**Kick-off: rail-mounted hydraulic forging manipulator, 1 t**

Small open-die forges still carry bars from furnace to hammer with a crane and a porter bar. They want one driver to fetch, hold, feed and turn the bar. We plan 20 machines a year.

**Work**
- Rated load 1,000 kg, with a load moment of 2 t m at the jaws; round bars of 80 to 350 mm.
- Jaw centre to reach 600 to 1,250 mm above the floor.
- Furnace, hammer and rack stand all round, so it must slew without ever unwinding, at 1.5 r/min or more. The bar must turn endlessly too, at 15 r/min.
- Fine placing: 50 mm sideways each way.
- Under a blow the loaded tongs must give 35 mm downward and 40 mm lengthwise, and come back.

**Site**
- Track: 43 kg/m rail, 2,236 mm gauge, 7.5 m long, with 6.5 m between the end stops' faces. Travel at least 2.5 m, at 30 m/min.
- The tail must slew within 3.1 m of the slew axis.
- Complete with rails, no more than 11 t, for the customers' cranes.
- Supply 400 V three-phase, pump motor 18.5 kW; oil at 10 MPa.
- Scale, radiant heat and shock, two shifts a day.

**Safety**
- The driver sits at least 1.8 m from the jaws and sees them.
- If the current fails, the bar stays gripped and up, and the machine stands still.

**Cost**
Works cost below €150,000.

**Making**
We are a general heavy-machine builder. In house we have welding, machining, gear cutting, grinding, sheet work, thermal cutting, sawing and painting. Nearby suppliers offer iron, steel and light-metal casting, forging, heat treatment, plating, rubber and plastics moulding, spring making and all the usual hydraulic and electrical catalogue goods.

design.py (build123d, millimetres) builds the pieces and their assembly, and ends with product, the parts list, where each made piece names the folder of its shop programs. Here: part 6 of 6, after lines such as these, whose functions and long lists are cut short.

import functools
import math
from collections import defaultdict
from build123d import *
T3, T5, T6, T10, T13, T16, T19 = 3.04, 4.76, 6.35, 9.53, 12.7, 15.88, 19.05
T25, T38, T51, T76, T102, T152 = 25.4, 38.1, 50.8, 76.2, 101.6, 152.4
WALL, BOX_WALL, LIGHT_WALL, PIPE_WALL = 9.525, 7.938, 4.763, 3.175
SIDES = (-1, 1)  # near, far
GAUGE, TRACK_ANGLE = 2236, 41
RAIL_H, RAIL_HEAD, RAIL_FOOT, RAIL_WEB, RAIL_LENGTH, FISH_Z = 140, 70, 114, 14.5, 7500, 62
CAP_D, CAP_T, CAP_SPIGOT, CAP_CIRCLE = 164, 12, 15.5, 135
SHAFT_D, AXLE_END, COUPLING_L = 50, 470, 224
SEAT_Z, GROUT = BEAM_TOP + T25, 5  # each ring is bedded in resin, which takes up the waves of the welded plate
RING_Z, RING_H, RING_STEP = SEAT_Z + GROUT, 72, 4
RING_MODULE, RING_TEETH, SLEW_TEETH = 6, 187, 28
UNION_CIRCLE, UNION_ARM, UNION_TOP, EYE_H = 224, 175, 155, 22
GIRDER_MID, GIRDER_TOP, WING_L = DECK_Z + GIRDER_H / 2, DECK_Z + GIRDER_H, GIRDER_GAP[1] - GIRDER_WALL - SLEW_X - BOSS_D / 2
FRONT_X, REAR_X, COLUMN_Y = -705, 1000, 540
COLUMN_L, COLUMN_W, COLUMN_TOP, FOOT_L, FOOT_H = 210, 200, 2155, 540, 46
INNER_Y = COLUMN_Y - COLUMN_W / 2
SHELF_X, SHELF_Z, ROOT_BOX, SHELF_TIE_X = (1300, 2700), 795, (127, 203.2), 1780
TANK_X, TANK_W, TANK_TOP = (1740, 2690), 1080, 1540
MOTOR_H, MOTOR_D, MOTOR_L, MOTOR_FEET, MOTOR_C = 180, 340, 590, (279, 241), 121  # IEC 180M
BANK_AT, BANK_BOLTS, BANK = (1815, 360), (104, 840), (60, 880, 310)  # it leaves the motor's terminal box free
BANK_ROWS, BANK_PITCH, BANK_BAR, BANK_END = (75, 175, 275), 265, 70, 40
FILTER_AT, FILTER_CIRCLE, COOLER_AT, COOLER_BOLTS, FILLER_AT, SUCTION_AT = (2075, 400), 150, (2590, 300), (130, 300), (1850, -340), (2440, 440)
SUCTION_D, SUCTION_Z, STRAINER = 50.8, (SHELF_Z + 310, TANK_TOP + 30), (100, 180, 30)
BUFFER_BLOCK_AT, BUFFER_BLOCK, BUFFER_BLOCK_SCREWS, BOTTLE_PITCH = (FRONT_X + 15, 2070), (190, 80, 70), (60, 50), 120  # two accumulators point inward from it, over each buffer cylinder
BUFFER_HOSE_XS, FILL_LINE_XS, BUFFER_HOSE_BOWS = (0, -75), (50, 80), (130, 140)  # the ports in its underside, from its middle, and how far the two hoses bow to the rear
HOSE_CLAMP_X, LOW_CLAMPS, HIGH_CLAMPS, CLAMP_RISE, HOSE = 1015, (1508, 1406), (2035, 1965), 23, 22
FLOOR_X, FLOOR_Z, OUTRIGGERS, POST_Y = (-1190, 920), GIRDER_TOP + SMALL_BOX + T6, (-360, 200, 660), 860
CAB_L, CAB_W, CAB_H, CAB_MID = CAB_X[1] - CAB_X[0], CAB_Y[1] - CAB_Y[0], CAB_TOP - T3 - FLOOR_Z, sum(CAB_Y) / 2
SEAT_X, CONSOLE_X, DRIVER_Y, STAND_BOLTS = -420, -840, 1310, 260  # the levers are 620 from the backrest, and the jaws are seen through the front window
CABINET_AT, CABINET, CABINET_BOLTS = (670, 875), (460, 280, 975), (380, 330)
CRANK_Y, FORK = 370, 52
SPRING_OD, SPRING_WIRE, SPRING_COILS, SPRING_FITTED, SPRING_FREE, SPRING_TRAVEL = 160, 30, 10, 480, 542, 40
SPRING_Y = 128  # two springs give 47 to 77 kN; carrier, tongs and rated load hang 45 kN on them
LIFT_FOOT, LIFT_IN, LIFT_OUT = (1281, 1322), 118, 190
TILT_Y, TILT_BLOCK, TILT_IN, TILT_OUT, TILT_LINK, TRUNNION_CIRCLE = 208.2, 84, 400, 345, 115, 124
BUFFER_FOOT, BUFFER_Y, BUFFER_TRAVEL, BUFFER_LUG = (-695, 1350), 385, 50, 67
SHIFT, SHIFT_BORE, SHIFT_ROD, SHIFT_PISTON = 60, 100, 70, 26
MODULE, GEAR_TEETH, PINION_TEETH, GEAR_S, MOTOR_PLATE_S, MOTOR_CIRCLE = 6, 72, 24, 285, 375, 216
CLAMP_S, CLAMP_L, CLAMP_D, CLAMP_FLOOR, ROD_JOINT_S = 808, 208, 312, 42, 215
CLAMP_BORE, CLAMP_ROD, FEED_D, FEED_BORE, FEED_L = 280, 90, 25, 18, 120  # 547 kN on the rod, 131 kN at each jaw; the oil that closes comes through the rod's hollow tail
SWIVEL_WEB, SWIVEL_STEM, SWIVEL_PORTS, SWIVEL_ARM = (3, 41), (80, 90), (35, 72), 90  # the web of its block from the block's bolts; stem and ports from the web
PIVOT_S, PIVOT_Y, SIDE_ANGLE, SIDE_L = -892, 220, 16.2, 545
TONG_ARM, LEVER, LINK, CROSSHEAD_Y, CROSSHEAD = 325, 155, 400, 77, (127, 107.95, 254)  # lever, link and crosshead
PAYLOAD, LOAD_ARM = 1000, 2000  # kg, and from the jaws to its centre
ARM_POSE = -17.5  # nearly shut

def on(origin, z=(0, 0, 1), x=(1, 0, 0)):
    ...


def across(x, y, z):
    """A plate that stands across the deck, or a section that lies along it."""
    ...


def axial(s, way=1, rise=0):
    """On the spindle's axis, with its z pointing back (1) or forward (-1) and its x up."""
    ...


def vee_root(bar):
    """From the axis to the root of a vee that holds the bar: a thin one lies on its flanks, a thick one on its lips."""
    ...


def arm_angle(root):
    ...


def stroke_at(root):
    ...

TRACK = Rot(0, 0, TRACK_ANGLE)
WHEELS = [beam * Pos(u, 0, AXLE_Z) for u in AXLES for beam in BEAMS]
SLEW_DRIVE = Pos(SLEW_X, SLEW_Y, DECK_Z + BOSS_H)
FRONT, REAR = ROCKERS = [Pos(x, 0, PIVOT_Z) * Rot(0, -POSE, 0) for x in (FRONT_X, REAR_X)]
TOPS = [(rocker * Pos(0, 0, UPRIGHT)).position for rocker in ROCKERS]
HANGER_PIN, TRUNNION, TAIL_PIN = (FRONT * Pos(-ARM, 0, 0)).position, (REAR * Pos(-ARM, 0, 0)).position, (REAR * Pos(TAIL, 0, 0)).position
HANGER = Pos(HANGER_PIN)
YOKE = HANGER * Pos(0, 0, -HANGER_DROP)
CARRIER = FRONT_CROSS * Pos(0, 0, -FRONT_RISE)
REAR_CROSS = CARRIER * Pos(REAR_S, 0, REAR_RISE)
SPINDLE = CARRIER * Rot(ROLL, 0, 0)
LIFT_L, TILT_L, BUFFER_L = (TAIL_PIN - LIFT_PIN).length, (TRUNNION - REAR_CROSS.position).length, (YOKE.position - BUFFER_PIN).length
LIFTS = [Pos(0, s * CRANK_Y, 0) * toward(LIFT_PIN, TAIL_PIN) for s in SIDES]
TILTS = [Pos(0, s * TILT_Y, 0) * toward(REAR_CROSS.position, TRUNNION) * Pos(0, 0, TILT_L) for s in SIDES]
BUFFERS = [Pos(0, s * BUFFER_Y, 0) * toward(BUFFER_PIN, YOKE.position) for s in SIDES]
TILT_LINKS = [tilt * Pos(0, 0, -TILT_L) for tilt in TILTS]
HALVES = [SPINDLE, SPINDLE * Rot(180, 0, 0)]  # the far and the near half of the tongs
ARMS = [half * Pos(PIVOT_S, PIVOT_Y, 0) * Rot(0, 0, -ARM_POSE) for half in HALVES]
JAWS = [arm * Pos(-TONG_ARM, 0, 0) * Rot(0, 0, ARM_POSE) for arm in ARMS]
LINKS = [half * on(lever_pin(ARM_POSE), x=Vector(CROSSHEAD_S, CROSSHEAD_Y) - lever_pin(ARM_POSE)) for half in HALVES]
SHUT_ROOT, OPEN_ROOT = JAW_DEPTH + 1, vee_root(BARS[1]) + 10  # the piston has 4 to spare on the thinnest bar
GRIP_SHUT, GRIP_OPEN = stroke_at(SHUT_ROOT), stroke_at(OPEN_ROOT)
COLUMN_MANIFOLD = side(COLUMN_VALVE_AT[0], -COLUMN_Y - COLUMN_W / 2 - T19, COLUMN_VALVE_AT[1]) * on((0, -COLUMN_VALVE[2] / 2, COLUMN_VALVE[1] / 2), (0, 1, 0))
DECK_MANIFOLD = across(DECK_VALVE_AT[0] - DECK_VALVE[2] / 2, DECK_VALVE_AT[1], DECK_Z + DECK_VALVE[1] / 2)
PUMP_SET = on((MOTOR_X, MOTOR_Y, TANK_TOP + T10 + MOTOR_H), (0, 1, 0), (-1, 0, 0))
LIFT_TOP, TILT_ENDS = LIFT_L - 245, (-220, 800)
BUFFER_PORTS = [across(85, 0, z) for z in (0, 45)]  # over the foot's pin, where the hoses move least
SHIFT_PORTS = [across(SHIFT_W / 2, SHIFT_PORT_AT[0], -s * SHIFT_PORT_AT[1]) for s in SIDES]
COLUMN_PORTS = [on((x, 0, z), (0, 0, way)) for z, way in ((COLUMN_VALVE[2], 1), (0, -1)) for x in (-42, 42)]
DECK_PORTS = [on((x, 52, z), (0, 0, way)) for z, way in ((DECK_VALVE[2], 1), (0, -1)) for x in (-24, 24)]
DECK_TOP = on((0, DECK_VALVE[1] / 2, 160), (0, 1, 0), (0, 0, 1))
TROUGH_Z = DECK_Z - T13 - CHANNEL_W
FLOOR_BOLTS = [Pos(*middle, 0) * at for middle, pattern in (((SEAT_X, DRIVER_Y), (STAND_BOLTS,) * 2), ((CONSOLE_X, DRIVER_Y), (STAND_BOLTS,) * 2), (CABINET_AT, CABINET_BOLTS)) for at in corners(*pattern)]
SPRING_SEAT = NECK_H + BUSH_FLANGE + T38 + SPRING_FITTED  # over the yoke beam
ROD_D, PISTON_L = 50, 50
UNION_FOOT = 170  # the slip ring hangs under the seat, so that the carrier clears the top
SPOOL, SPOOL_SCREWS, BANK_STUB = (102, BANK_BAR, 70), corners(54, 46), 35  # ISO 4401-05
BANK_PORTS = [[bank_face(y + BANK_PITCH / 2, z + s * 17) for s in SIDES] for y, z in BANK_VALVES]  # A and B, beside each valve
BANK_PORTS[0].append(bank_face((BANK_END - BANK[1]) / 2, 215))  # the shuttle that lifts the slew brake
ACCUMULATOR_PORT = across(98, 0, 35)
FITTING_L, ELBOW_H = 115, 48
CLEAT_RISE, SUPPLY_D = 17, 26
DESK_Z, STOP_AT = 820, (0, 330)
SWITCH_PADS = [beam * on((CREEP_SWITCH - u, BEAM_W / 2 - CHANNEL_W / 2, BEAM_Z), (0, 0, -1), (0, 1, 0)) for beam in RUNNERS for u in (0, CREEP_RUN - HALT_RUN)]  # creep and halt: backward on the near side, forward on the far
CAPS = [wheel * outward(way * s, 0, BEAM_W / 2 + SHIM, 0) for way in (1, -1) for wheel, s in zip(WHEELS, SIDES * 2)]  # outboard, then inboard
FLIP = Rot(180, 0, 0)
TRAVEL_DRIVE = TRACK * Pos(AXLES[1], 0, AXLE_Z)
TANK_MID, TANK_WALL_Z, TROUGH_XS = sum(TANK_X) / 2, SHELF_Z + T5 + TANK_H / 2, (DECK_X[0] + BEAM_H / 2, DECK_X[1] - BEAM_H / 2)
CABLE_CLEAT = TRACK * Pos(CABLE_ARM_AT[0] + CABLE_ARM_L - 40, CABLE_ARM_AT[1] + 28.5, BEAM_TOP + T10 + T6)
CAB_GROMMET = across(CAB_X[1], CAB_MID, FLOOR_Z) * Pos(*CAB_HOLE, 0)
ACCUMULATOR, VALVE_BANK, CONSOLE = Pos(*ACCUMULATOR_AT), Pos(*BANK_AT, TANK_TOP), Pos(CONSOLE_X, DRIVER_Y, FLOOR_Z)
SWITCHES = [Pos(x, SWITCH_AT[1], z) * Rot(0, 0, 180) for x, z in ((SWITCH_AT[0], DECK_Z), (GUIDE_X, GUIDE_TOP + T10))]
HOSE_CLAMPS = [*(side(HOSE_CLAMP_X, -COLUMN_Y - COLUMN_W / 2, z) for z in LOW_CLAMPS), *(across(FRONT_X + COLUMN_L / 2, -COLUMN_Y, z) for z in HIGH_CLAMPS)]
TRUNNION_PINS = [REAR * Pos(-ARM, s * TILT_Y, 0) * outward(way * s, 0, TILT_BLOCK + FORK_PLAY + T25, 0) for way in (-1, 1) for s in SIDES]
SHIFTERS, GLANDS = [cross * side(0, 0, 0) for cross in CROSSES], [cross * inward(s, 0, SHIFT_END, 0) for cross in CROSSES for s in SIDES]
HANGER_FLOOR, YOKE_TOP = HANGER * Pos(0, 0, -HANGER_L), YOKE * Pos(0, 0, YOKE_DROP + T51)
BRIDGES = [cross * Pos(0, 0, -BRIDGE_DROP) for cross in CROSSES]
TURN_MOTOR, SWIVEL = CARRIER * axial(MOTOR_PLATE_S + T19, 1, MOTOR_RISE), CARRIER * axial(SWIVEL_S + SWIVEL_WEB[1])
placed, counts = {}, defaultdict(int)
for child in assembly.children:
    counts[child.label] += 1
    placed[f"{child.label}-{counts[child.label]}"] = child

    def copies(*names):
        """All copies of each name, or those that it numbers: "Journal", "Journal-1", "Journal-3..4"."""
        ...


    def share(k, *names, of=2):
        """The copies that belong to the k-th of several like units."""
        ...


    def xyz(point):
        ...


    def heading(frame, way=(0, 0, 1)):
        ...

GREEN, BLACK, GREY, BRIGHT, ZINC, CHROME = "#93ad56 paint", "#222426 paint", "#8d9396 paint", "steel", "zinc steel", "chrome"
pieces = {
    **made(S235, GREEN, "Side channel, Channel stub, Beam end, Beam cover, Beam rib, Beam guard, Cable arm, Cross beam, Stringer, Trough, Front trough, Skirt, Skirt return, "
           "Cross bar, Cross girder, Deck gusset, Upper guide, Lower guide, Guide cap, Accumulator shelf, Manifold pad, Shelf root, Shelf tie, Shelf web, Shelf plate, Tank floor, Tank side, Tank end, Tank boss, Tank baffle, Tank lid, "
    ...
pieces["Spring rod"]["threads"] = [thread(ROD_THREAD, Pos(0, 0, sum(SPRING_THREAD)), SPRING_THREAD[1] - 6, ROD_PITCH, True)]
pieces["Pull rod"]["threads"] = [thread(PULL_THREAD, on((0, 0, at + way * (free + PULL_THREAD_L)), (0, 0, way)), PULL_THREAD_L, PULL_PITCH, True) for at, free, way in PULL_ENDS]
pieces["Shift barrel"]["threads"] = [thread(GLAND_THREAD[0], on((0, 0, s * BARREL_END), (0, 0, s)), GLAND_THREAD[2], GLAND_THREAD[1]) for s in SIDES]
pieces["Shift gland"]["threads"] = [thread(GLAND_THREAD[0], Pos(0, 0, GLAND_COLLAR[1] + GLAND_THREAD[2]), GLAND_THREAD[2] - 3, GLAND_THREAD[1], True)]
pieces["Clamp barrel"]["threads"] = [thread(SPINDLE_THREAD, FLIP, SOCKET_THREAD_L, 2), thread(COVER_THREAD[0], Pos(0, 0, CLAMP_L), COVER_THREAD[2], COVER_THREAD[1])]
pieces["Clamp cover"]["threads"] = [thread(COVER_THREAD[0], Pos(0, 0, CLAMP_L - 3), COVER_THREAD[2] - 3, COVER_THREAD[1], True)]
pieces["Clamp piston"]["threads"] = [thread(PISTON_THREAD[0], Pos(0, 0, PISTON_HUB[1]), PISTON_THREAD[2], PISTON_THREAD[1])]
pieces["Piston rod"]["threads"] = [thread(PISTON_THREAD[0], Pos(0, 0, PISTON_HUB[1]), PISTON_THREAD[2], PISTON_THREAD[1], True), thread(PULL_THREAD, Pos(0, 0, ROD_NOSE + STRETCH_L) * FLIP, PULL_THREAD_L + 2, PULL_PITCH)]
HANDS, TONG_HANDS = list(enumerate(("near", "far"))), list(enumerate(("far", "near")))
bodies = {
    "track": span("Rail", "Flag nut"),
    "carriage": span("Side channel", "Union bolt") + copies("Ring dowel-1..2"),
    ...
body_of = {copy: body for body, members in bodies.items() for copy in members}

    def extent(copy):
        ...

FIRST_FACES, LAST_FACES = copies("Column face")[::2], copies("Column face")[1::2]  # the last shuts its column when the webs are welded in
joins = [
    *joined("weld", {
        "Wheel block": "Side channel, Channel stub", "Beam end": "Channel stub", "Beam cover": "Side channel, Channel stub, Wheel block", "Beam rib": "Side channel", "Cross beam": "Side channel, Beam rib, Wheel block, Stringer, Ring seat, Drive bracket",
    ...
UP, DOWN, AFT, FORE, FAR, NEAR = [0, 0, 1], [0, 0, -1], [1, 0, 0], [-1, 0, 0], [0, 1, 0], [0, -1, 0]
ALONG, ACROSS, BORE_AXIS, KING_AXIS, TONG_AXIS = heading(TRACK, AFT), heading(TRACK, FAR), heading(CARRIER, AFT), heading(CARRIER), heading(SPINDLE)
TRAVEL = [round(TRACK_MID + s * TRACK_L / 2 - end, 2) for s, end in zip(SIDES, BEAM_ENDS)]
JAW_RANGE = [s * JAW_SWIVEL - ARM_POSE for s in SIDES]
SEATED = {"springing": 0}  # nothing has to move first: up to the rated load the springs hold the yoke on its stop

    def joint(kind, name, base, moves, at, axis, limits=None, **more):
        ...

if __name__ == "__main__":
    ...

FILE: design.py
    def loop(first, second, at, axis=FAR):
        return {"between": [first, second], "at": xyz(at), "axis": axis}

    def beside(point, k, y):
        return Vector(point) + Vector(0, SIDES[k] * y, 0)

    hinge, slide = functools.partial(joint, "hinge"), functools.partial(joint, "slide")
    joints = [
        slide("travel", "track", "carriage", (0, 0, RAIL_H), ALONG, TRAVEL, lifts_off=True),
        *[hinge(f"{hand} wheel", "carriage", f"{hand} wheel", WHEELS[k], ACROSS) for k, hand in HANDS],
        hinge("drive axle", "carriage", "drive axle", TRAVEL_DRIVE, ACROSS),
        hinge("slew", "carriage", "deck", (0, 0, RING_Z + RING_H / 2), UP),  # all round: oil and current pass through the central union
        hinge("slew pinion", "deck", "slew pinion", SLEW_DRIVE, UP),
        *[hinge(f"{hand} lift foot", "deck", f"{hand} lift barrel", LIFTS[k], FAR) for k, hand in HANDS],
        *[slide(name, f"{hand} lift barrel", f"{hand} lift rod", LIFTS[k] * Pos(0, 0, LIFT_TOP), heading(LIFTS[k], DOWN), (-LIFT_OUT, LIFT_IN), after=SEATED) for (k, hand), name in zip(HANDS, ("lift", "far lift"))],
        hinge("rear rocker", "deck", "rear rocker", REAR, FAR),
        hinge("front rocker", "deck", "front rocker", FRONT, FAR),
        *[hinge(f"{hand} tie", "front rocker", f"{hand} tie", beside(TOPS[0], k, CRANK_Y), FAR) for k, hand in HANDS],
        hinge("hanger", "front rocker", "hanger", HANGER, FAR),
        slide("springing", "hanger", "yoke", HANGER_FLOOR, DOWN, (0, SPRING_TRAVEL)),
        hinge("front cross arm", "yoke", "front cross arm", YOKE, FAR),
        slide("front shift", "front cross arm", "front shifter", YOKE, FAR, (-SHIFT, SHIFT)),
        hinge("swing", "front shifter", "carrier", BRIDGES[0], KING_AXIS),
        *[hinge(f"{hand} buffer foot", "deck", f"{hand} buffer barrel", BUFFERS[k], FAR) for k, hand in HANDS],
        *[slide(name, f"{hand} buffer barrel", f"{hand} buffer rod", BUFFERS[k] * Pos(0, 0, BUFFER_L / 2), heading(BUFFERS[k]), (-BUFFER_TRAVEL, BUFFER_TRAVEL), after=SEATED) for (k, hand), name in zip(HANDS, ("buffer", "far buffer"))],
        *[hinge(f"{hand} trunnion", "rear rocker", f"{hand} tilt barrel", TILTS[k], FAR) for k, hand in HANDS],
        *[slide(name, f"{hand} tilt barrel", f"{hand} tilt rod", TILTS[k], heading(TILTS[k], DOWN), (-TILT_IN, TILT_OUT)) for (k, hand), name in zip(HANDS, ("tilt", "far tilt"))],
        hinge("rear king pin", "carrier", "rear shifter", BRIDGES[1], KING_AXIS),
        slide("rear shift", "rear shifter", "rear cross arm", REAR_CROSS, NEAR, (-SHIFT, SHIFT)),
        hinge("rotation", "carrier", "spindle", CARRIER, BORE_AXIS),
        hinge("rotation pinion", "carrier", "rotation pinion", TURN_MOTOR, BORE_AXIS),
        slide("grip", "spindle", "pull rod", SPINDLE * axial(CLAMP_S), BORE_AXIS, (GRIP_OPEN, GRIP_SHUT), after=SEATED),
        *[hinge(f"{hand} links", "pull rod", f"{hand} links", LINKS[k] * Pos(LINK, 0, 0), TONG_AXIS) for k, hand in TONG_HANDS],
        *[hinge(f"{hand} arm", "spindle", f"{hand} arm", ARMS[k], TONG_AXIS) for k, hand in TONG_HANDS],
        *[hinge(f"{hand} jaw", f"{hand} arm", f"{hand} jaw", JAWS[k], heading(JAWS[k]), JAW_RANGE, holds_by="load", after={"grip": GRIP_OPEN, **SEATED}) for k, hand in TONG_HANDS],
    ]
    loops = [
        *[loop(f"{hand} lift rod", "rear rocker", beside(TAIL_PIN, k, CRANK_Y)) for k, hand in HANDS],
        *[loop(f"{hand} tie", "rear rocker", beside(TOPS[1], k, CRANK_Y)) for k, hand in HANDS],
        *[loop(f"{hand} buffer rod", "front cross arm", beside(YOKE.position, k, BUFFER_Y)) for k, hand in HANDS],
        *[loop(f"{hand} tilt rod", "rear cross arm", TILT_LINKS[k]) for k, hand in HANDS],
        *[loop(f"{hand} links", f"{hand} arm", LINKS[k], TONG_AXIS) for k, hand in TONG_HANDS],
    ]
    couples = [
        *[{"follows": name, "drive": "travel", "between": [wheel, rail], "friction": True} for name, wheel, rail in (("near wheel", "Wheel-1", "Rail-1"), ("far wheel", "Floating wheel-1", "Rail-2"), ("drive axle", "Wheel-2", "Rail-1"))],
        {"follows": "slew pinion", "drive": "slew", "ratio": RING_TEETH / SLEW_TEETH, "between": ["Slew pinion-1", "Slewing ring outer-1"]},
        {"follows": "rotation pinion", "drive": "rotation", "ratio": -GEAR_TEETH / PINION_TEETH, "between": ["Spindle pinion-1", "Spindle gear-1"]},
    ]

    def cylinder(name, by, bore, rod, speed, mpa=10):
        """Rated on the ring face; its port reliefs open 20% higher. Its brake is the valve that shuts its oil in"""
        force = mpa * math.pi / 4 * (bore**2 - rod**2)
        return {"joint": name, "by": by, "rated": math.floor(force / 100) * 100, "peak": round(1.2 * force, -2), "speed": speed, "brake": True}

    SHIFTS = ("front shift", "rear shift")
    SOFT = 2.5  # MPa behind the reducing valve: buffers and side shift yield to the forging
    LIFT_RELIEF = 4.8  # MPa: the rated load asks 4; the load-holding valves give way at 5.8, and the rear wheels would leave the rails at 6.2
    cylinders = [
        *[cylinder(name, share(k, "Lift barrel", "Lift rod"), 100, ROD_D, 70, LIFT_RELIEF) for k, name in enumerate(("lift", "far lift"))],
        *[cylinder(name, share(k, "Tilt barrel", "Tilt rod"), 100, ROD_D, 80) for k, name in enumerate(("tilt", "far tilt"))],
        *[cylinder(name, share(k, "Buffer barrel", "Buffer rod"), 80, ROD_D, 100, SOFT) for k, name in enumerate(("buffer", "far buffer"))],
        *[cylinder(name, share(k, "Shift rod", "Shift barrel"), SHIFT_BORE, SHIFT_ROD, 50, SOFT) for k, name in enumerate(SHIFTS)],
        cylinder("grip", copies("Clamp barrel", "Clamp piston"), CLAMP_BORE, math.hypot(CLAMP_ROD, FEED_D), 20),
    ]
    # Travel and slew have spring brakes; the rotation is held by its valves alone.
    # The travel valve ramps over 3 s each way: that asks 2.6 kN of the driven wheels, which pass 3.4 kN at a friction of 0.15 with the tank full and the rated load out front.
    drives = [
        {"joint": "travel", "by": copies("Travel drive case", "Travel drive output"), "rated": 9000, "peak": 10600, "speed": 583, "brake": True},
        {"joint": "slew", "by": copies("Slew drive case", "Slew drive shaft"), "rated": 9000, "peak": 11000, "speed": 12, "brake": True},
        {"joint": "rotation", "by": copies("Rotation motor case", "Rotation motor shaft"), "rated": 3300, "peak": 4000, "speed": 120},
        *cylinders,
    ]
    stops = [
        *[{"joint": "travel", "at": TRAVEL[k], "between": [f"Beam end-{k + 1}", f"Rail buffer-{2 * k + 1}"]} for k in range(2)],
        *[{"joint": f"{hand} jaw", "at": end, "between": share(k, "Jaw", "Tong arm")} for k, hand in TONG_HANDS for end in JAW_RANGE],
        {"joint": "springing", "at": 0, "between": ["Yoke-1", "Rod bush-1"]},
        {"joint": "springing", "at": SPRING_TRAVEL, "between": ["Spring plate-1", "Stop tube-1"]},
        *[{"joint": axis["name"], "at": end, "between": drive["by"]} for drive in cylinders for axis in joints if axis["name"] == drive["joint"] not in (*SHIFTS, "grip") for end in axis["range"]],
        *[{"joint": "grip", "at": end, "between": copies("Clamp piston", wall)} for end, wall in ((GRIP_OPEN, "Clamp barrel"), (GRIP_SHUT, "Clamp cover"))],
        *[{"joint": name, "at": -s * SHIFT, "between": [f"Shift rod-{k + 1}", gland]} for k, name in enumerate(SHIFTS) for s, gland in zip(SIDES, share(k, "Shift gland"))],
    ]

    # Hoses and cables

    def via(body, *points):
        return [[body, xyz(point)] for point in points]

    def spout(body, at):
        """Straight out of a port."""
        return via(body, at, at * Pos(0, 0, 70))

    def tail(fitting):
        mouth = on((FITTING_L, 0, ELBOW_H), (1, 0, 0), (0, 0, 1)) if "elbow" in fitting else Pos(0, 0, FITTING_L)
        return spout(body_of[fitting], placed[fitting].location * mouth)

    def bank(section, port):
        return spout("deck", VALVE_BANK * BANK_PORTS[section][port] * Pos(0, 0, BANK_STUB))

    def clamp(k, way):
        return via("deck", *(HOSE_CLAMPS[k] * Pos(way * x, 0, CLAMP_RISE) for x in (-45, 0, 45)))

    def run(*stretches, d=HOSE, finish="black rubber"):
        return {"d": d, "finish": finish, "through": [point for stretch in stretches for point in stretch]}

    PORT_YS = [(VALVE_BANK * at[0]).position.Y for at in BANK_PORTS]
    LYING = GIRDER_TOP + 16  # on the cross girders

    def to_deck(section, port, y):
        """From the valve bank down over the shelf's root, and along the deck under the guide frame."""
        return bank(section, port) + via("deck", (1590 - 40 * port, PORT_YS[section], 1450), (1530 - 40 * port, y, 1000), (1410, y, 845), (1315, y, 812), (1278, y, 720), (1190, y, 640), (1090, y, 624), (880, y, 624), (780, y, 634), (670, y, 690), (570, y, LYING + 2))

    def round_the_deck(section, port, lane):
        """From the valve bank along the far edge of the deck, and back through the front trough."""
        x, y, z = TROUGH_XS[0] + 40 * lane - 60, 690 + 28 * lane, TROUGH_Z + WALL + 15
        return bank(section, port) + via("deck", (1600, PORT_YS[section] + 60, 1480), (1560, y - 150, 1050), (1400, y + 30, 820), (1200, y, 660), (900, y, 650), (100, y, 650), (-620, y, 655), (x + 50, y + 30, z + 65), (x, 620, z), (x, 450, z), (x, -450, z), (x, -720, z))

    def to_tilt(k, port):
        y = SIDES[k] * TILT_Y
        slack = via(f"{HANDS[k][1]} tilt barrel", (735, y, 2740), (815, y, 2575)) + via("deck", (1000, y, 2500), (1200, y, 2400), (1380, 0.7 * y, 2100)) if port == 0 else via("deck", (720, 0.6 * y, 1960), (850, 0.2 * y, 1790), (1050, 0.2 * y, 1735), (1400, 0.1 * y, 1760))
        return run(tail(f"Hose elbow-{3 + 2 * k + port}"), slack, bank(3, port)[::-1], d=18)

    def to_carrier(section, port, lane):
        """From the valve bank in a free loop between the rear columns, which rides over the guide frame."""
        y = 60 * lane
        return bank(section, port) + via("deck", (1500, (y + PORT_YS[section]) / 2, 1630), (1380, y, 1620)) + via("rear cross arm", (1180, y, 1590), (1000, y, 1610))

    def to_front(k, port, section):
        """Along the girder, and up the inner face of a front column."""
        s, y = SIDES[k], SIDES[k] * (400 - 26 * port)
        return to_deck(section, port, 0.65 * y) + via("deck", (0, 0.9 * y, LYING), (-400, y, LYING + 20), (-530, s * (410 - 26 * port), 950), (-545, s * (410 - 26 * port), 1400))

    def under_carriage(v):
        return via("carriage", *(TRACK * Pos(u, v, z) for u, z in ((0, SEAT_Z - UNION_FOOT), (15, 240), (200, 175), (700, 170), (1700, 170))))

    def wire(*stretches, d=10):
        return run(*stretches, d=d, finish="#3a3c40 rubber")

    def cabinet(k):
        return spout("deck", on((CABINET_AT[0] + CABINET[0] / 2, CABINET_AT[1] - 110 + 40 * k, FLOOR_Z + 65), AFT, UP))

    def union(angle):
        return spout("deck", Rot(0, 0, angle) * across(88, 0, SEAT_Z + UNION_TOP - 15))

    def to_tank(k, *points):
        return cabinet(k) + via("deck", (1200, 790 + 30 * k, 870), (1550, 660 + 40 * k, 1150), *points)

    def under_block(k, x, y):
        return on((BUFFER_BLOCK_AT[0] + x, SIDES[k] * y, BUFFER_BLOCK_AT[1] - BUFFER_BLOCK[1] / 2), DOWN)

    def to_bottle(k, port):
        """From a buffer cylinder up to its accumulator, in a bow that the cylinder's swing takes up."""
        foot, head = spout(f"{HANDS[k][1]} buffer barrel", BUFFERS[k] * BUFFER_PORTS[port]), spout("deck", under_block(k, BUFFER_HOSE_XS[port], BUFFER_Y))
        low, high = Vector(foot[-1][1]), Vector(head[-1][1])
        shape = ((0.15, 0.28), (0.3, 0.78), (0.5, 1), (0.7, 0.74), (0.85, 0.21))  # shares of the chord and of the bow
        return run(foot, via("deck", *(low + (high - low) * along + Vector(AFT) * BUFFER_HOSE_BOWS[port] * out for along, out in shape)), head[::-1], d=28, finish=GREEN)

    def to_block(k, port):
        """The line that fills one side of a buffer; it climbs between the column and the bows."""
        x = FILL_LINE_XS[port]
        climb = via("deck", *((BUFFER_BLOCK_AT[0] + x, SIDES[k] * (INNER_Y - 16), z) for z in (1580, 1720, 1860)))
        return run(to_front(k, port, 2), climb, spout("deck", under_block(k, x, BUFFER_Y + 15))[::-1], d=14, finish=GREEN)

    def to_sensor(k):
        """From a travel switch in under the stringer to the union's foot."""
        u, s = (TRACK.inverse() * SWITCH_PADS[k]).position.X, SIDES[k // 2]
        points = ((u, s * 700, 185), (0.7 * u - 60, s * 330, 185), (-70, s * (70 + 12 * (k % 2)), 205), (-35, s * (15 + 10 * (k % 2)), 260), (-30, s * (15 + 10 * (k % 2)), SEAT_Z - UNION_FOOT))
        return wire(spout("carriage", SWITCH_PADS[k] * across(34, 0, T16 + 25)), via("carriage", *(TRACK * Pos(*p) for p in points)), d=6)

    def lock_wires(body, caps, circle, height):
        """Each ties two bolts of a cap together by their heads."""
        half = circle / math.sqrt(8)
        return [run(via(body, *(cap * Pos(s * half, way * (half - 9), height + 4) for way in SIDES)), d=2, finish=GREEN) for cap in caps for s in SIDES]

    CLIMB = -COLUMN_Y - COLUMN_W / 2 - 30
    # 400 V, 40 A: trailing cable, slip ring, cabinet; its contactor feeds the pump motor (35 A) and the cooler's fan (0.4 A).
    # Its earth wire passes the fifth slip ring to the cabinet's earth bar, which is bonded to the deck at a floor bolt.
    # 24 V, 10 A, from the cabinet: the console's levers drive the bank's solenoids, its creep switch the bypass valve of the slew (1.3 A each);
    # the limit switch under the guide frame cuts lowering and nose-up tilt before the tail reaches the deck, the one over it cuts lifting and nose-down tilt before the shoes leave their ways;
    # through the signal slip rings, one travel switch for each direction ramps the travel valve down to creep, and a second shuts it, which sets the brake;
    # the stop button drops the safety relay, and with it the contactor and the valves' supply, so that all load-holding valves shut.
    # Oil, 10 MPa, 95 l/min: sections 0 to 8 feed slew, lift, buffers, tilt, grip, front shift, travel, rotation and rear shift.
    # One accumulator keeps the grip's closing line charged; the two manifolds carry the cross-port reliefs of rotation and slew.
    # Each side of a buffer cylinder has its own, precharged to 1 MPa, on 0.7 m of DN19 hose for tight bends (R 100), which loses 0.17 MPa at a recoil of 0.5 m/s:
    # as gas springs of 0.3 kN a mm in all, they bring the carrier back after each blow. The thin lines only fill them.
    cables = [
        wire(via("track", TRACK * Pos(3900, -1750, 14), TRACK * Pos(3450, -1600, 14)), via("carriage", TRACK * Pos(3140, -1330, 380), *(CABLE_CLEAT * Pos(u, 0, CLEAT_RISE) for u in (80, 0, -80, -510)), *(TRACK * Pos(*p) for p in ((2220, -1150, 490), (2180, -850, 485), (2170, -690, 330), (2100, -520, 175), (1900, -230, 165)))), under_carriage(-38)[::-1], d=SUPPLY_D),
        wire(union(60), via("deck", (330, 330, LYING + 30), (420, 560, LYING + 30), (400, 700, 700), (520, 820, 640), (950, 820, 650), (1060, 800, 780)), cabinet(0)[::-1], d=26),
        wire(union(80), via("deck", (200, 300, LYING + 30), (370, 560, LYING + 20), (360, 700, 690), (500, 870, 640), (960, 870, 650), (1050, 865, 780)), cabinet(2.5)[::-1], d=10),
        *[to_sensor(k) for k in range(4)],
        wire(to_tank(1, (1800, 620, 1290), (2050, 600, 1400), (2170, 580, 1555), (2182, 470, 1610), (2170, 330, 1650), (2110, 190, 1720)), spout("deck", PUMP_SET * Pos(200, 0, -150))[::-1], d=24),
        wire(to_tank(2, (1850, 650, 1330), (2200, 590, 1580), (2480, 540, 1600)), spout("deck", on((COOLER_AT[0], COOLER_AT[1] + 135, TANK_TOP + 90), FAR))[::-1]),
        wire(to_tank(3, (1730, 930, 1480), (1805, 950, 1610)), spout("deck", on((BANK_AT[0], BANK_AT[1] + BANK[1] / 2, TANK_TOP + 120), FAR))[::-1], d=16),
        wire(cabinet(4), via("deck", (1040, 1055, 850), (900, 1500, 820), (700, 1625, 825), *(CAB_GROMMET * Pos(0, 0, z) for z in (80, 0, -80)), (100, 1610, 820), (-500, 1550, 820), (CONSOLE_X + 190, DRIVER_Y + 60, 900)), spout("deck", CONSOLE * across(55, 0, 260))[::-1], d=14),
        run(cabinet(6), via("deck", (995, 1045, 850), (950, 1080, 830), *(Pos(x, y, FLOOR_Z + 14) * FLOOR_BOLTS[-1] for x, y in ((45, 20), (10, 4)))), d=6, finish="#b5c42c rubber"),
        wire(spout("deck", CONSOLE * Pos(*STOP_AT, DESK_Z - 130) * FLIP), via("deck", CONSOLE * Pos(0, 250, 540)), spout("deck", CONSOLE * on((0, 55, 520), FAR))[::-1], d=8),
        wire(cabinet(5), via("deck", (1080, 1000, 760), (TROUGH_XS[1], 780, 600), (TROUGH_XS[1], 560, 560), (TROUGH_XS[1], -560, 560), (1150, -760, 610), (750, -790, 620), (300, -800, 620), (-350, -780, 640)), spout("deck", DECK_MANIFOLD * DECK_TOP * on((-96, 23, 38), FAR))[::-1], d=8),
        run(via("deck", *((*SUCTION_AT, z) for z in (SHELF_Z + 100, TANK_TOP, TANK_TOP + T10 + MOTOR_H - 90))), d=SUCTION_D),
        run(spout("deck", PUMP_SET * on((0, 105, 240), FAR)), via("deck", (2190, 300, 1970), (2060, 255, 1850)), spout("deck", across(BANK_AT[0] + BANK[0] / 2, 240, TANK_TOP + BANK_ROWS[1]))[::-1], d=28),
        run(spout("deck", across(BANK_AT[0] + BANK[0] / 2, 150, TANK_TOP + BANK_ROWS[0])), via("deck", (2090, 220, 1590), (2280, 290, 1570), (2430, 290, 1600)), spout("deck", on((COOLER_AT[0] - 40, 280, TANK_TOP + 70), FORE, UP))[::-1], d=28),
        run(spout("deck", on((COOLER_AT[0] - 40, 400, TANK_TOP + 250), FORE, UP)), via("deck", (2400, 560, 1850), (2200, 600, 1720)), spout("deck", on((FILTER_AT[0], FILTER_AT[1] + 56, TANK_TOP + 60), FAR))[::-1], d=28),
        run(round_the_deck(0, 0, 1)[:-1], via("deck", (-860, -680, 548)), tail("Hose elbow-10")[::-1]),
        run(round_the_deck(0, 1, 0), via("deck", (-925, -830, 630), (-910, -875, 730)), tail("Hose end-7")[::-1]),
        *[run(tail(f"Hose end-{5 + port}"), via("deck", (-120 - 20 * port, -900 + 40 * port, 700), (-30 - 40 * port, -850 + 30 * port, 720)), tail(f"Hose elbow-{2 - port}")[::-1]) for port in range(2)],
        *[run(round_the_deck(7, port, 2 + port), via("deck", (-800 + 35 * port, -785, 610), (-750 + 60 * port, -740, 700 + 60 * port)), tail(f"Hose end-{3 + port}")[::-1]) for port in range(2)],
        run(tail("Hose end-1"), via("deck", (-698, CLIMB, 1680), (-627, CLIMB, 1880), (-580, CLIMB, 2000)), clamp(2, 1), via("deck", (-540, -330, 2020), (-378, -200, 2038), (-207, -200, 1966), (-70, -200, 1746)),
            via("carrier", (-31, -180, 1590), (-75, -140, 1510), (-130, -100, 1633), (-214, -60, 1782), (-315, -45, 1740)), tail("Hose elbow-8")[::-1]),
        run(tail("Hose end-2"), via("deck", (-599, CLIMB, 1730), (-575, CLIMB, 1910)), clamp(3, 1), via("deck", (-570, -300, 1970), (-548, -90, 1935), (-520, 45, 1855)), via("carrier", (-465, 50, 1770), (-398, -15, 1718)), tail("Hose elbow-7")[::-1]),
        run(bank(0, 2), via("deck", (1610, -60, 1750), (1570, -400, 1760), (1561, CLIMB, 1617), (1417, CLIMB, 1450), (1239, CLIMB, 1420)), clamp(0, -1), via("deck", (900, CLIMB, 1455), (834, CLIMB, 1337), (731, CLIMB, 1041), (597, CLIMB, 789), (405, CLIMB, 700), (260, CLIMB, 760)),
            via("deck", SLEW_DRIVE * Pos(130, 0, 170), SLEW_DRIVE * Pos(76, 0, 190)), d=14),
        run(tail("Hose end-12"), via("deck", (1475, -440, 1490), (1440, -600, 1440), (1301, CLIMB, 1385)), clamp(1, -1), via("deck", (890, CLIMB, 1335), (756, CLIMB, 1121), (597, CLIMB, 830), (403, -600, 740), (150, -480, 790), (13, -380, 890), (-135, -350, 1168)),
            via("carrier", (-252, -330, 1387)), tail("Hose elbow-9")[::-1], d=14),
        *[run(tail(f"Hose end-{8 + 2 * k + port}"), via("deck", *(((1600, 0.9 * s * CRANK_Y, 1960), (1590, 0.5 * s * CRANK_Y, 1780)), ((1590, 0.6 * s * CRANK_Y, 1480),))[port]), bank(1, 1 - port)[::-1]) for k, s in enumerate(SIDES) for port in range(2)],
        *[to_tilt(k, port) for k in range(2) for port in range(2)],
        *[run(to_carrier(4, port, s / 2), via("carrier", (830, s * 30, 1650), (600, s * 20, 1580), (410, s * 20, 1470), (330, s * 20 - 40, 1270), (170, s * 20 - 150, 1200 + 20 * s), (40 + 20 * s, s * 10 - 195, 1190)), spout("carrier", SWIVEL * on((0, 80, z), FAR))[::-1], d=20) for port, (s, z) in enumerate(zip(SIDES, SWIVEL_PORTS))],
        *[run(to_carrier(8, port, 1.5 * s), via("carrier", (860, s * 80, 1630), (760, s * 74, 1590), (725, s * 72, 1500)), spout("rear shifter", SHIFTERS[1] * SHIFT_PORTS[port])[::-1], d=18) for port, s in enumerate(SIDES)],
        *[run(to_front(1, port, 5), via("deck", (-560, 330, 1570 + 30 * port), (-720, 270, 1610 + 30 * port)), via("carrier", (-820, 220 + 15 * s, 1470), (-920, 100 + 50 * s, 1425)), spout("front shifter", SHIFTERS[0] * SHIFT_PORTS[port])[::-1], d=16, finish=GREEN) for port, s in enumerate(SIDES)],
        *[line(k, port) for line in (to_bottle, to_block) for k in range(2) for port in range(2)],
        run(spout("deck", ACCUMULATOR * ACCUMULATOR_PORT), via("deck", (1530, 540, 1820), (1590, 420, 1700)), bank(4, 1)[::-1], d=16),
        wire(spout("deck", SWITCHES[0] * on((-20, 0, 25), FORE, UP)), via("deck", (1040, 340, 625), (990, 305, 618), (860, 303, 616), (740, 305, 624), (600, 335, LYING), (520, 420, LYING), (500, 560, LYING), (480, 690, 690), (600, 760, 650), (980, 760, 660), (1070, 790, 800)), cabinet(0.5)[::-1], d=8),
        wire(spout("deck", SWITCHES[1] * on((-20, 0, 25), FORE, UP)), via("deck", (1170, 385, 1820), (1160, 470, 1700), (1140, 660, 1520), (1130, 690, 1100), (1080, 810, 900)), cabinet(1.5)[::-1], d=8),
        *[run(to_deck(6, port, s * 30), via("deck", (460, s * 35, LYING + 2), (290, s * 115, 655)), union(s * 35)[::-1], finish=GREEN) for port, s in enumerate(SIDES)],
        *[run(under_carriage(v), via("carriage", *(TRAVEL_DRIVE * Pos(*p) for p in ((150, 4 * v - 40, -120), (380, 3 * v - 30, -20), (400, 2 * v - 20, 110))), *(TRAVEL_DRIVE * Pos(x, v - 15, 140) for x in (330, 260)))) for v in (-5, 35)],
        *lock_wires("carriage", CAPS, CAP_CIRCLE, CAP_T), *lock_wires("rear rocker", TRUNNION_PINS, TRUNNION_CIRCLE, 16),
    ]

    # Order of assembly

    def bring(names, way, travel):
        """One copy after the other, from the given side."""
        return [{"put": [copy], "from": way, "travel": travel} for copy in copies(*names.split(", ") if isinstance(names, str) else names)]

    def fit(names, travel, way=UP):
        """One copy after the other, each along an axis of its own."""
        return [{**step, "from": heading(placed[step["put"][0]].location, way)} for step in bring(names, way, travel)]

    def flank(names, travel):
        """From the near or the far side, the innermost first."""
        middle = lambda step: sum(extent(step["put"][0])[1]) / 2
        return [{**step, "from": FAR if middle(step) > 0 else NEAR} for step in sorted(bring(names, UP, travel), key=lambda step: abs(middle(step)))]

    def unit(members, way, travel):
        return [{"put": members, "from": way, "travel": travel}]

    def poured(name):
        return [{"put": copies(name), "in_place": "poured"}]

    def start(*members):
        return [{"put": copies(*members)}]

    def group(name, steps, way, travel, **more):
        return [{"group": name, "steps": steps}, {"put": [f"@{name}"], "from": way, "travel": travel, **more}]

    def own(copy, way=UP):
        return heading(placed[copy].location, way)

    def each(steps_of, count=2):
        return [step for k in range(count) for step in steps_of(k)]

    def pinned(pins, washers, split_pins, travel):
        return fit(pins, travel, DOWN) + fit(washers, 45) + fit(split_pins, 80)

    def from_between(pins, travel, *moves):
        """Pins that are brought in between the two sides, and then pushed outward."""
        return [{"put": [pin], "path": [[0, -s * travel, 0], *moves]} for s, pin in zip(SIDES, copies(pins))]

    def wheel_box(k):
        """A weldment of its own, small enough to be bored on the mill."""
        return start(f"Beam end-{k + 1}") + bring([*share(k, "Channel stub", "Buffer rib", "Wheel block", of=4), f"Beam cover-{(1, 3, 4, 6)[k]}"], UP, 300)

    def side_beam(k):
        ribs = share(k, "Beam rib")
        steps = wheel_box(2 * k) + bring(share(k, "Side channel"), DOWN, 300) + group(f"{HANDS[k][1]} rear box", wheel_box(2 * k + 1), UP, 300)
        steps += bring(ribs[:3], heading(TRACK, (0, SIDES[k], 0)), 100) + bring(ribs[3:], heading(TRACK, (0, -SIDES[k], 0)), 100) + bring(share(k, "Beam cover")[1:2], UP, 50)
        return group(f"{HANDS[k][1]} beam", steps, heading(TRACK, (0, SIDES[k], 0)), 100)

    def wheel_axle(k):
        axle = copies("Idle axle", "Drive axle")[k]
        return group(f"axle {k + 1}", start(axle) + fit(f"Hub key-{k + 1}", 30), own(axle), 780)

    def half_shaft(k):
        return group(f"{HANDS[k][1]} shaft", start(f"Drive shaft-{k + 1}") + fit(share(k, "Shaft key")[1:], 30), own(f"Drive shaft-{k + 1}"), 160)

    carriage = [
        *start("Cross beam-1"), *bring("Stringer, Cross beam-2", UP, 300), *each(side_beam), *bring("Cross beam-3", UP, 300), *bring("Ring seat, Drive bracket, Beam guard, Cable arm, Cable cleat", UP, 300), *fit("Switch pad", 30),
        *bring("Wheel, Floating wheel", DOWN, 350), *each(wheel_axle, 4), *fit("Wheel spacer", 420),
        *each(lambda k: unit(share(k, "Wheel bearing cup", "Wheel bearing cone", of=8), heading(CAPS[k]), 330), 8),
        *fit("Cap shim, Bearing cap, Seal cap", 310), *fit("Axle seal", 290, DOWN), *fit("Cap bolt", 40), *fit("Shaft key-1, Shaft key-4", 30), *fit("Coupling", 130, DOWN),
        *group("travel drive", start("Travel drive case", "Travel drive output") + each(half_shaft), UP, 350, aside={copy: heading(placed[copy].location, (0, 0, COUPLING_L / 2 + 2)) for copy in copies("Coupling")}),
        *fit("Drive bolt", 45), *fit("Set screw-1..4", 30), *poured("Seat grout"), *unit(copies("Slewing ring outer", "Slewing ring inner"), UP, 100), *fit("Ring bolt", 110), *fit("Ring dowel-1..2", 110, DOWN),
        *fit("Travel switch, Switch bolt", 30),
    ]
    deck = [
        *start("Deck plate"), *bring("Ring pad, Trough, Front trough, Skirt, Skirt return", DOWN, 100),
        *bring("Far girder, Front girder, Rear girder, Girder end, Girder bridge, Cross bar, Cross girder, Drive boss, Drive wing, Deck gusset, Column base, Girder strap", UP, 120),
        *bring([*FIRST_FACES, "Column side", "Column web", *LAST_FACES, "Column cap"], UP, 1500), *fit("Lift bracket, Manifold pad, Accumulator pad, Hose clamp", 60), *bring("Lift lug, Accumulator shelf", AFT, 100), *fit("Buffer bracket", 80), *bring("Buffer lug", FORE, 100),
        *each(lambda k: bring(share(k, "Upper guide", "Lower guide", "Guide way"), [0, -SIDES[k], 0], 150)),
        *bring("Shelf root", AFT, 150), *flank("Shelf web", 50), *each(lambda k: bring(share(k, "Shelf stay"), [0, -SIDES[k], 0], 150)), *bring("Shelf tie, Shelf plate, Tank floor", UP, 200), *bring("Tank side, Hatch wall, Tank end, Tank baffle, Tank lid, Suction pipe", UP, 800), *fit("Tank boss, Hatch ring", 30),
        *bring("Guide cap, Outrigger, Cab post", UP, 400), *bring("Cab floor", FAR, 1100), *bring("Cab corner, Cab side, Cab front, Cab back, Cab roof", UP, 2100), *bring("Cab step", DOWN, 50), *fit("Grab handle", 50),
        *unit(copies("Slew drive case", "Slew drive shaft"), UP, 300), *fit("Slew drive screw", 45), *fit("Slew pinion, Pinion keeper-1", 90, DOWN), *fit("Keeper bolt with thread lock-1", 45),
    ]

    def bearing_block(k):
        foot, body, *ribs = share(k, "Block foot", "Block body", "Block rib", of=4)
        bearing = unit(share(k, "Rocker bearing outer", "Rocker bearing inner", of=4), own(body, DOWN), 100)
        return group(f"block {k + 1}", start(foot) + bring([body, *ribs], UP, 100) + bearing, own(body), 120)

    def rocker(k):
        plates = ("Front crank, Front arm", "Rear crank, Rear arm")[k]
        steps = start(f"Rocker tube-{k + 1}") + flank(plates, 450) + fit(share(k, "Journal"), 100) + (fit("Pivot bush-1..2", 50, DOWN) if k == 0 else [])
        steps += bearing_block(2 * k) + bearing_block(2 * k + 1) + fit(share(k, "Journal washer", "Journal bolt with thread lock"), 45)
        return group(("front rocker", "rear rocker")[k], steps, UP, 700)

    def tie_bar(k):
        return group(f"{HANDS[k][1]} tie", start(f"Tie bar-{k + 1}") + bring(share(k, "Tie eye"), UP, 130) + fit(share(k, "Tie bush"), 30, DOWN), UP, 250)

    def carrier_side(k):
        return group(f"{HANDS[k][1]} carrier side", start(f"Carrier side-{k + 1}") + flank(share(k, "Front pad", "Rub pad", "Housing pad", "Side pad", "Rear pad"), 30), [0, SIDES[k], 0], 80)

    def clamp_cylinder():
        piston = start("Piston rod") + bring("Seat ring", NOSE, 820) + bring("Feed ring", BORE_AXIS, 20) + bring("Clamp piston", NOSE, 820) + bring("Clamp piston seal", BORE_AXIS, 40)
        cover = start("Clamp cover") + fit("Cover ring", 20, DOWN)
        return start("Clamp barrel") + bring("Clamp rod seal", BORE_AXIS, 200) + group("piston", piston, BORE_AXIS, 850) + group("cover", cover, BORE_AXIS, 170)

    def gland(k):
        return group(f"gland {k + 1}", start(f"Shift gland-{k + 1}") + fit(f"Gland seal-{k + 1}", 20, DOWN) + fit(f"Gland wiper-{k + 1}", 20) + fit(f"Gland ring-{k + 1}", 20), heading(GLANDS[k], DOWN), 110)

    def bridge(k):
        end = ("front", "rear")[k]
        rod = group(f"{end} shift rod", start(f"Shift rod-{k + 1}") + fit(f"Piston seal-{k + 1}", 180), FAR, 280)
        shifter = group(f"{end} shift cylinder", start(f"Shift barrel-{k + 1}") + rod + gland(2 * k) + gland(2 * k + 1), KING_AXIS, 40)
        steps = start(f"Bridge plate-{k + 1}") + fit(share(k, "King bush"), 30, DOWN) + fit(f"King pin-{k + 1}", 60, DOWN) + shifter + fit(share(k, "King screw"), 90)
        return group(f"{end} bridge", steps, KING_AXIS, 80) + fit(share(k, "Bridge screw"), 70)

    def tilt_fork(k):
        steps = start(f"Link eye-{k + 1}") + bring(f"Link outer-{k + 1}", [0, SIDES[k], 0], 30) + bring(share(k, "Link inner", "Link bush"), [0, -SIDES[k], 0], 80)
        return group(f"{HANDS[k][1]} link", steps, [0, SIDES[k], 0], 90)

    def guide_frame():
        steps = start("Frame head") + flank("Frame horn, Frame side-1", 120) + bring("Frame web, Frame side-2", FAR, 30) + fit("Shoe shim, Guide shoe, Shoe screw", 40)
        return group("guide frame", steps, BORE_AXIS, 220) + bring("Rear cross pin", NEAR, 480) + fit("Horn screw", 30)

    def yoke():
        bushes = [{"put": [copy], "path": [[0, -s * 100, 0], [0, 0, -150]]} for s, copy in zip(SIDES, copies("Yoke bush"))]
        return group("yoke", start("Yoke") + bushes + bring("Spring rod", DOWN, 900), UP, 160) + bring("Cross pin", NEAR, 720)

    def tilt_cylinder(k):
        rod_end = group(f"{HANDS[k][1]} rod end", start(f"Tilt tongue-{k + 1}") + fit(f"Tilt socket-{k + 1}", 20), heading(TILTS[k], DOWN), 60)
        return group(f"{HANDS[k][1]} tilt cylinder", start(*share(k, "Tilt barrel", "Tilt rod")) + rod_end, heading(TILTS[k]), 1000)

    def buffer_cylinder(k):
        rod_end = group(f"{HANDS[k][1]} buffer eye", start(f"Buffer eye-{k + 1}") + fit(f"Eye bush-{k + 1}", 60), heading(BUFFERS[k]), 40)
        return group(f"{HANDS[k][1]} buffer cylinder", start(*share(k, "Buffer barrel", "Buffer rod")) + rod_end, [0, SIDES[k], 0], 100, turn={"at": xyz(YOKE), "axis": FAR, "angle": -55})

    NOSE = heading(CARRIER, FORE)
    side_bolts = [share(k, "Side bolt") for k in range(2)]
    carrier = [
        *start("Front housing"), *unit(copies("Front bearing cup", "Front bearing cone"), NOSE, 110), *bring("Spindle", NOSE, 1000), *bring("Front seal", NOSE, 80), *fit("Gear key", 30), *bring("Spindle gear", BORE_AXIS, 620),
        *carrier_side(0), *fit(side_bolts[0][:4], 75), *bring("Motor plate", BORE_AXIS, 1700), *fit(share(0, "Plate bolt"), 55), *bring("Rear housing", BORE_AXIS, 1400), *fit(side_bolts[0][4:6], 75),
        *unit(copies("Rear bearing cup", "Rear bearing cone"), BORE_AXIS, 160), *bring("Seal sleeve, Rear seal, Tab washer, Lock nut", BORE_AXIS, 120),
        *group("clamp", clamp_cylinder() + bring("Pull rod", NOSE, 260), BORE_AXIS, 1500),
        *bring("Swivel block", BORE_AXIS, 200), *group("rear block", start("Rear block") + bring("Guide lip", BORE_AXIS, 30), KING_AXIS, 200), *fit(side_bolts[0][6:], 75), *carrier_side(1), *fit(side_bolts[1] + share(1, "Plate bolt"), 75), *fit("Housing dowel, Plate dowel", 70, DOWN), *bring("Oil swivel", BORE_AXIS, 120), *fit("Swivel screw", 45),
        *unit(copies("Rotation motor case", "Rotation motor shaft"), BORE_AXIS, 160), *fit("Rotation motor bolt", 35), *bring("Spindle pinion, Pinion keeper-2", NOSE, 90), *fit("Keeper bolt with thread lock-2", 45),
        *group("gear hood", start("Guard face") + bring("Guard hood", BORE_AXIS, 30), NOSE, 115),
        *group("gear pan", start("Guard pan") + bring("Guard cheek-1", NOSE, 30) + bring("Guard cheek-2", BORE_AXIS, 30), heading(CARRIER, DOWN), 300), *fit("Guard bolt", 30),
        *group("spindle head", start("Spindle head") + bring("Head rib", BORE_AXIS, 130) + bring("Guide bush", NOSE, 100), NOSE, 500), *fit("Head screw", 150),
        *each(bridge), *guide_frame(), *each(tilt_fork), *fit("Grease nipple-17..20", 20), *yoke(), *fit("Grease nipple-15..16", 20),
        *group("hanger", start("Hanger floor") + bring("Stop tube", UP, 30) + flank("Hanger cheek", 40) + bring("Hanger wall-1", FORE, 40) + bring("Hanger wall-2", AFT, 40) + bring("Rod bush", DOWN, 50), UP, 760),
        *bring("Hanger spring, Spring plate, Rod nut", UP, 900),
    ]

    def accumulators(k):
        way_out = [[0, -SIDES[k] * 150, 0], [500, 0, 0], [0, 0, 2000]]
        steps = [{"put": [copy], "path": way_out} for copy in share(k, "Accumulator block", "Accumulator block screw")]
        return steps + [{"put": [copy], "path": [[0, -SIDES[k] * 20, 0], [0, 0, -150], *way_out[1:]]} for copy in share(k, "Buffer accumulator")]

    def tong_arm(k):
        steps = start(f"Tong arm-{k + 1}") + fit(share(k, "Tong bush-9..12"), 50, DOWN) + bring(share(k, "Jaw"), heading(JAWS[k], (-0.6, -0.8, 0)), 300)
        return steps + fit(share(k, "Jaw pin"), 300, DOWN) + fit(share(k, "Jaw pin bolt"), 30)

    def tong_links(k):
        links, washers = share(k, "Tong link"), share(k, "Thrust washer")
        steps = tong_arm(k) + group(f"{TONG_HANDS[k][1]} links", start(links[0]) + bring([f"Link web-{k + 1}", links[1]], own(links[0]), 30) + fit(share(k, "Tong bush-1..8"), 45), BORE_AXIS, 200)
        steps += fit(share(k, "Arm pin"), 300) + fit(share(k, "Set screw-5..8"), 45) + fit(washers[:1], 20, DOWN) + fit(washers[1:], 20)
        return group(f"{TONG_HANDS[k][1]} arm", steps, heading(HALVES[k], FAR), 250) + fit(f"Crosshead pin-{k + 1}", 300)

    tongs = [
        *group("tong housing", start("Tong flange") + bring("Tong cheek, Tong side", NOSE, 750) + fit("Cheek gusset, Side gusset", 110, FAR), NOSE, 400), *fit("Flange bolt", 120), *fit("Flange nut", 40),
        *group("tong works", start("Crosshead") + each(tong_links) + fit("Set screw-9..10", 30), NOSE, 700),
        *pinned("Pivot pin", "Wide shim-2..3, Pivot washer", "Long split pin-2..3", 380), {"put": ["Tension nut-1"], "path": [heading(SPINDLE, (-72, 0, 0)), heading(SPINDLE, (0, -500, 0))]},
    ]
    order = [
        *start("Rail"), *fit("Switch flag", 60, FORE), *fit("Flag bolt, Flag nut", 250), *group("carriage", carriage, UP, 400), *fit("Rail buffer", 520, AFT), *fit("Buffer bolt, Buffer nut", 150),
        *poured("Pad grout"), *group("deck", deck, UP, 300), *fit("Deck bolt", 90), *fit("Ring dowel-3..4", 110, DOWN), *fit("Nipple extension", 70), *unit(copies("Union stem", "Union sleeve"), UP, 320), *fit("Union bolt, Torque arm bolt", 160),
        {"put": ["Suction strainer-1"], "path": [[0, 0, -STRAINER[2] - 5], [0, 400, 0]]}, *fit("Strainer screw, Hatch gasket, Hatch cover, Hatch bolt", 30),
        {"put": ["Limit switch-1"], "path": [[0, 0, 10], [0, -250, 0], [0, 0, 1700]]}, *bring("Motor rail, Limit switch-2", UP, 30), *fit("Taper plug-5", 20), *unit(copies("Pump motor", "Motor cowl", "Vane pump"), UP, 100), *fit("Motor bolt", 50), *group("valve bank", start("Valve bank") + fit("Spool valve, Spool valve screw", 90), UP, 400), *bring("Return filter, Oil cooler, Filler breather, Accumulator", UP, 400),
        *[{"put": [copy], "path": [[0, CAB_MID - DRIVER_Y, 80], [CAB_L + 300, 0, 0]]} for copy in copies("Lever console", "Seat")], *bring("Emergency stop, Control cabinet", UP, 60), *fit("Floor bolt-1..8", 100), *fit("Unit bolt, Floor bolt-9..12, Floor nut", 40), *fit("Cab grommet", 25),
        *bring("Column manifold", NEAR, 60), *fit("Column manifold screw, Brake valve, Brake valve screw, Test point", 100),
        *group("deck manifold", start("Deck manifold") + fit("Taper plug-1..4", 20), UP, 60), *fit("Deck manifold screw, Relief valve, Relief valve screw, Solenoid valve, Solenoid valve screw", 210),
        *each(rocker), *fit("Block bolt", 45), *each(tie_bar), *each(lambda k: unit(share(k, "Lift barrel", "Lift rod"), AFT, 180)),
        *from_between("Fork pin-7..8", 150, [0, 0, 2000]), *pinned("Fork pin-1..6", "Pin shim-1..8, Crank washer, Pin washer-1..6", "Split pin-1..8", 140),
        *group("carrier", carrier, FORE, 2400), *bring("Wide shim-4..5", UP, 160), *fit("Wide washer-2", 30, DOWN), *pinned("Hanger pin", "Wide shim-1, Wide washer-1", "Long split pin-1", 540),
        *each(tilt_cylinder), *fit("Trunnion pin", 60), *fit("Trunnion bolt", 45), *[{"put": [pin], "path": [[0, s * 320, 0], [0, 0, 2000]]} for s, pin in zip(SIDES, copies("Tilt pin"))], *fit("Set screw-15..16", 45),
        *fit("Buffer spacer", 220), *each(buffer_cylinder),
        *from_between("Buffer pin", 130, [0, 0, 400], [600, 0, 0], [0, 0, 2000]), *fit("Set screw-11..14, Pin shim-9..10, Pin washer-7..8", 45), *fit("Split pin-9..10", 80),
        *each(accumulators), *tongs, *fit("Line throttle, Hose end, Hose elbow, Grease nipple-1..14, Grease nipple-21..27", 20),
    ]

    # The galleries of the two manifolds, from port to port

    flows = [{"of": "oil", "bar": 100, "in": xyz(block * at[k] * Pos(0, 0, -20)), "out": xyz(block * at[k + 2] * Pos(0, 0, -20)), "bore": 12} for block, at in ((COLUMN_MANIFOLD, COLUMN_PORTS), (DECK_MANIFOLD, DECK_PORTS)) for k in range(2)]


    def tongs_at(root):
        return {"grip": stroke_at(root), **dict.fromkeys(("far jaw", "near jaw"), round(arm_angle(root) - ARM_POSE, 1))}

    show, held = [], dict.fromkeys(("travel", "slew", "lift", "tilt", "buffer", "springing", "front shift", "rear shift", "rotation", "grip"), 0)
    for seconds, moves in (
        (0.6, tongs_at(OPEN_ROOT)), (1.4, {"slew": TRACK_ANGLE, "travel": -900, "lift": -110, "tilt": 130}), (0.5, tongs_at(vee_root(200))),
        (1.4, {"slew": 0, "travel": 0, "lift": 90}), (0.3, {"springing": 30, "buffer": -25}), (0.3, {"springing": 0, "buffer": 0}),
        (1.0, {"rotation": 180, "front shift": 50, "rear shift": 50}), (0.8, {"lift": 0, "tilt": 0, "front shift": 0, "rear shift": 0}),
    ):
        held = held | moves
        show.append({"move": held, "seconds": seconds})

    TOOL, WEIGHT = SPINDLE * Pos(PIVOT_S - TONG_ARM * math.cos(math.radians(ARM_POSE)), 0, 0), round(9.81 * PAYLOAD)
    rated_load = {"on": "Tong flange-1", "newtons": WEIGHT, "way": DOWN, "at": xyz(TOOL * Pos(-LOAD_ARM, 0, 0))}
    oil_head = {"in": "Hatch cover-1", "bar": 0.1}  # the tank is vented
    dowelled = {"Front housing": "Carrier side, Front pad", "Rear housing": "Carrier side, Housing pad", "Motor plate": "Carrier side"}

    product = {
        "name": "Rail-bound slewing forging manipulator, 1 t, hydraulic",
        "yearly": 20,
        "pieces": pieces,
        "bodies": bodies,
        "joins": joins,
        "joints": joints,
        "loops": loops,
        "couples": couples,
        "stops": stops,
        "springs": [{"copy": f"Hanger spring-{k + 1}", "from": ["hanger", xyz(HANGER_FLOOR * Pos(0, s * SPRING_Y, T38))], "to": ["yoke", xyz(YOKE_TOP * Pos(0, s * SPRING_Y, SPRING_SEAT))]} for k, s in enumerate(SIDES)],
        "drives": drives,
        "tools": [{"on": "Jaw-1", "at": xyz(TOOL), "payload_kg": PAYLOAD}],
        "cables": cables,
        "order": order,
        "show": show,
        "carries": [{"on": copies("Jaw"), "newtons": WEIGHT}],
        "stands": False,
        "mounted": copies("Rail"),
        "tolerances": {"together": [[name, other] for name, others in dowelled.items() for other in others.split(", ")]},
        "spec": {"grams": 8_500_000, "volts": 400, "watts": 18500, "flows": flows, "loads": [rated_load, oil_head]},  # the mass is an estimate, with the rails
    }
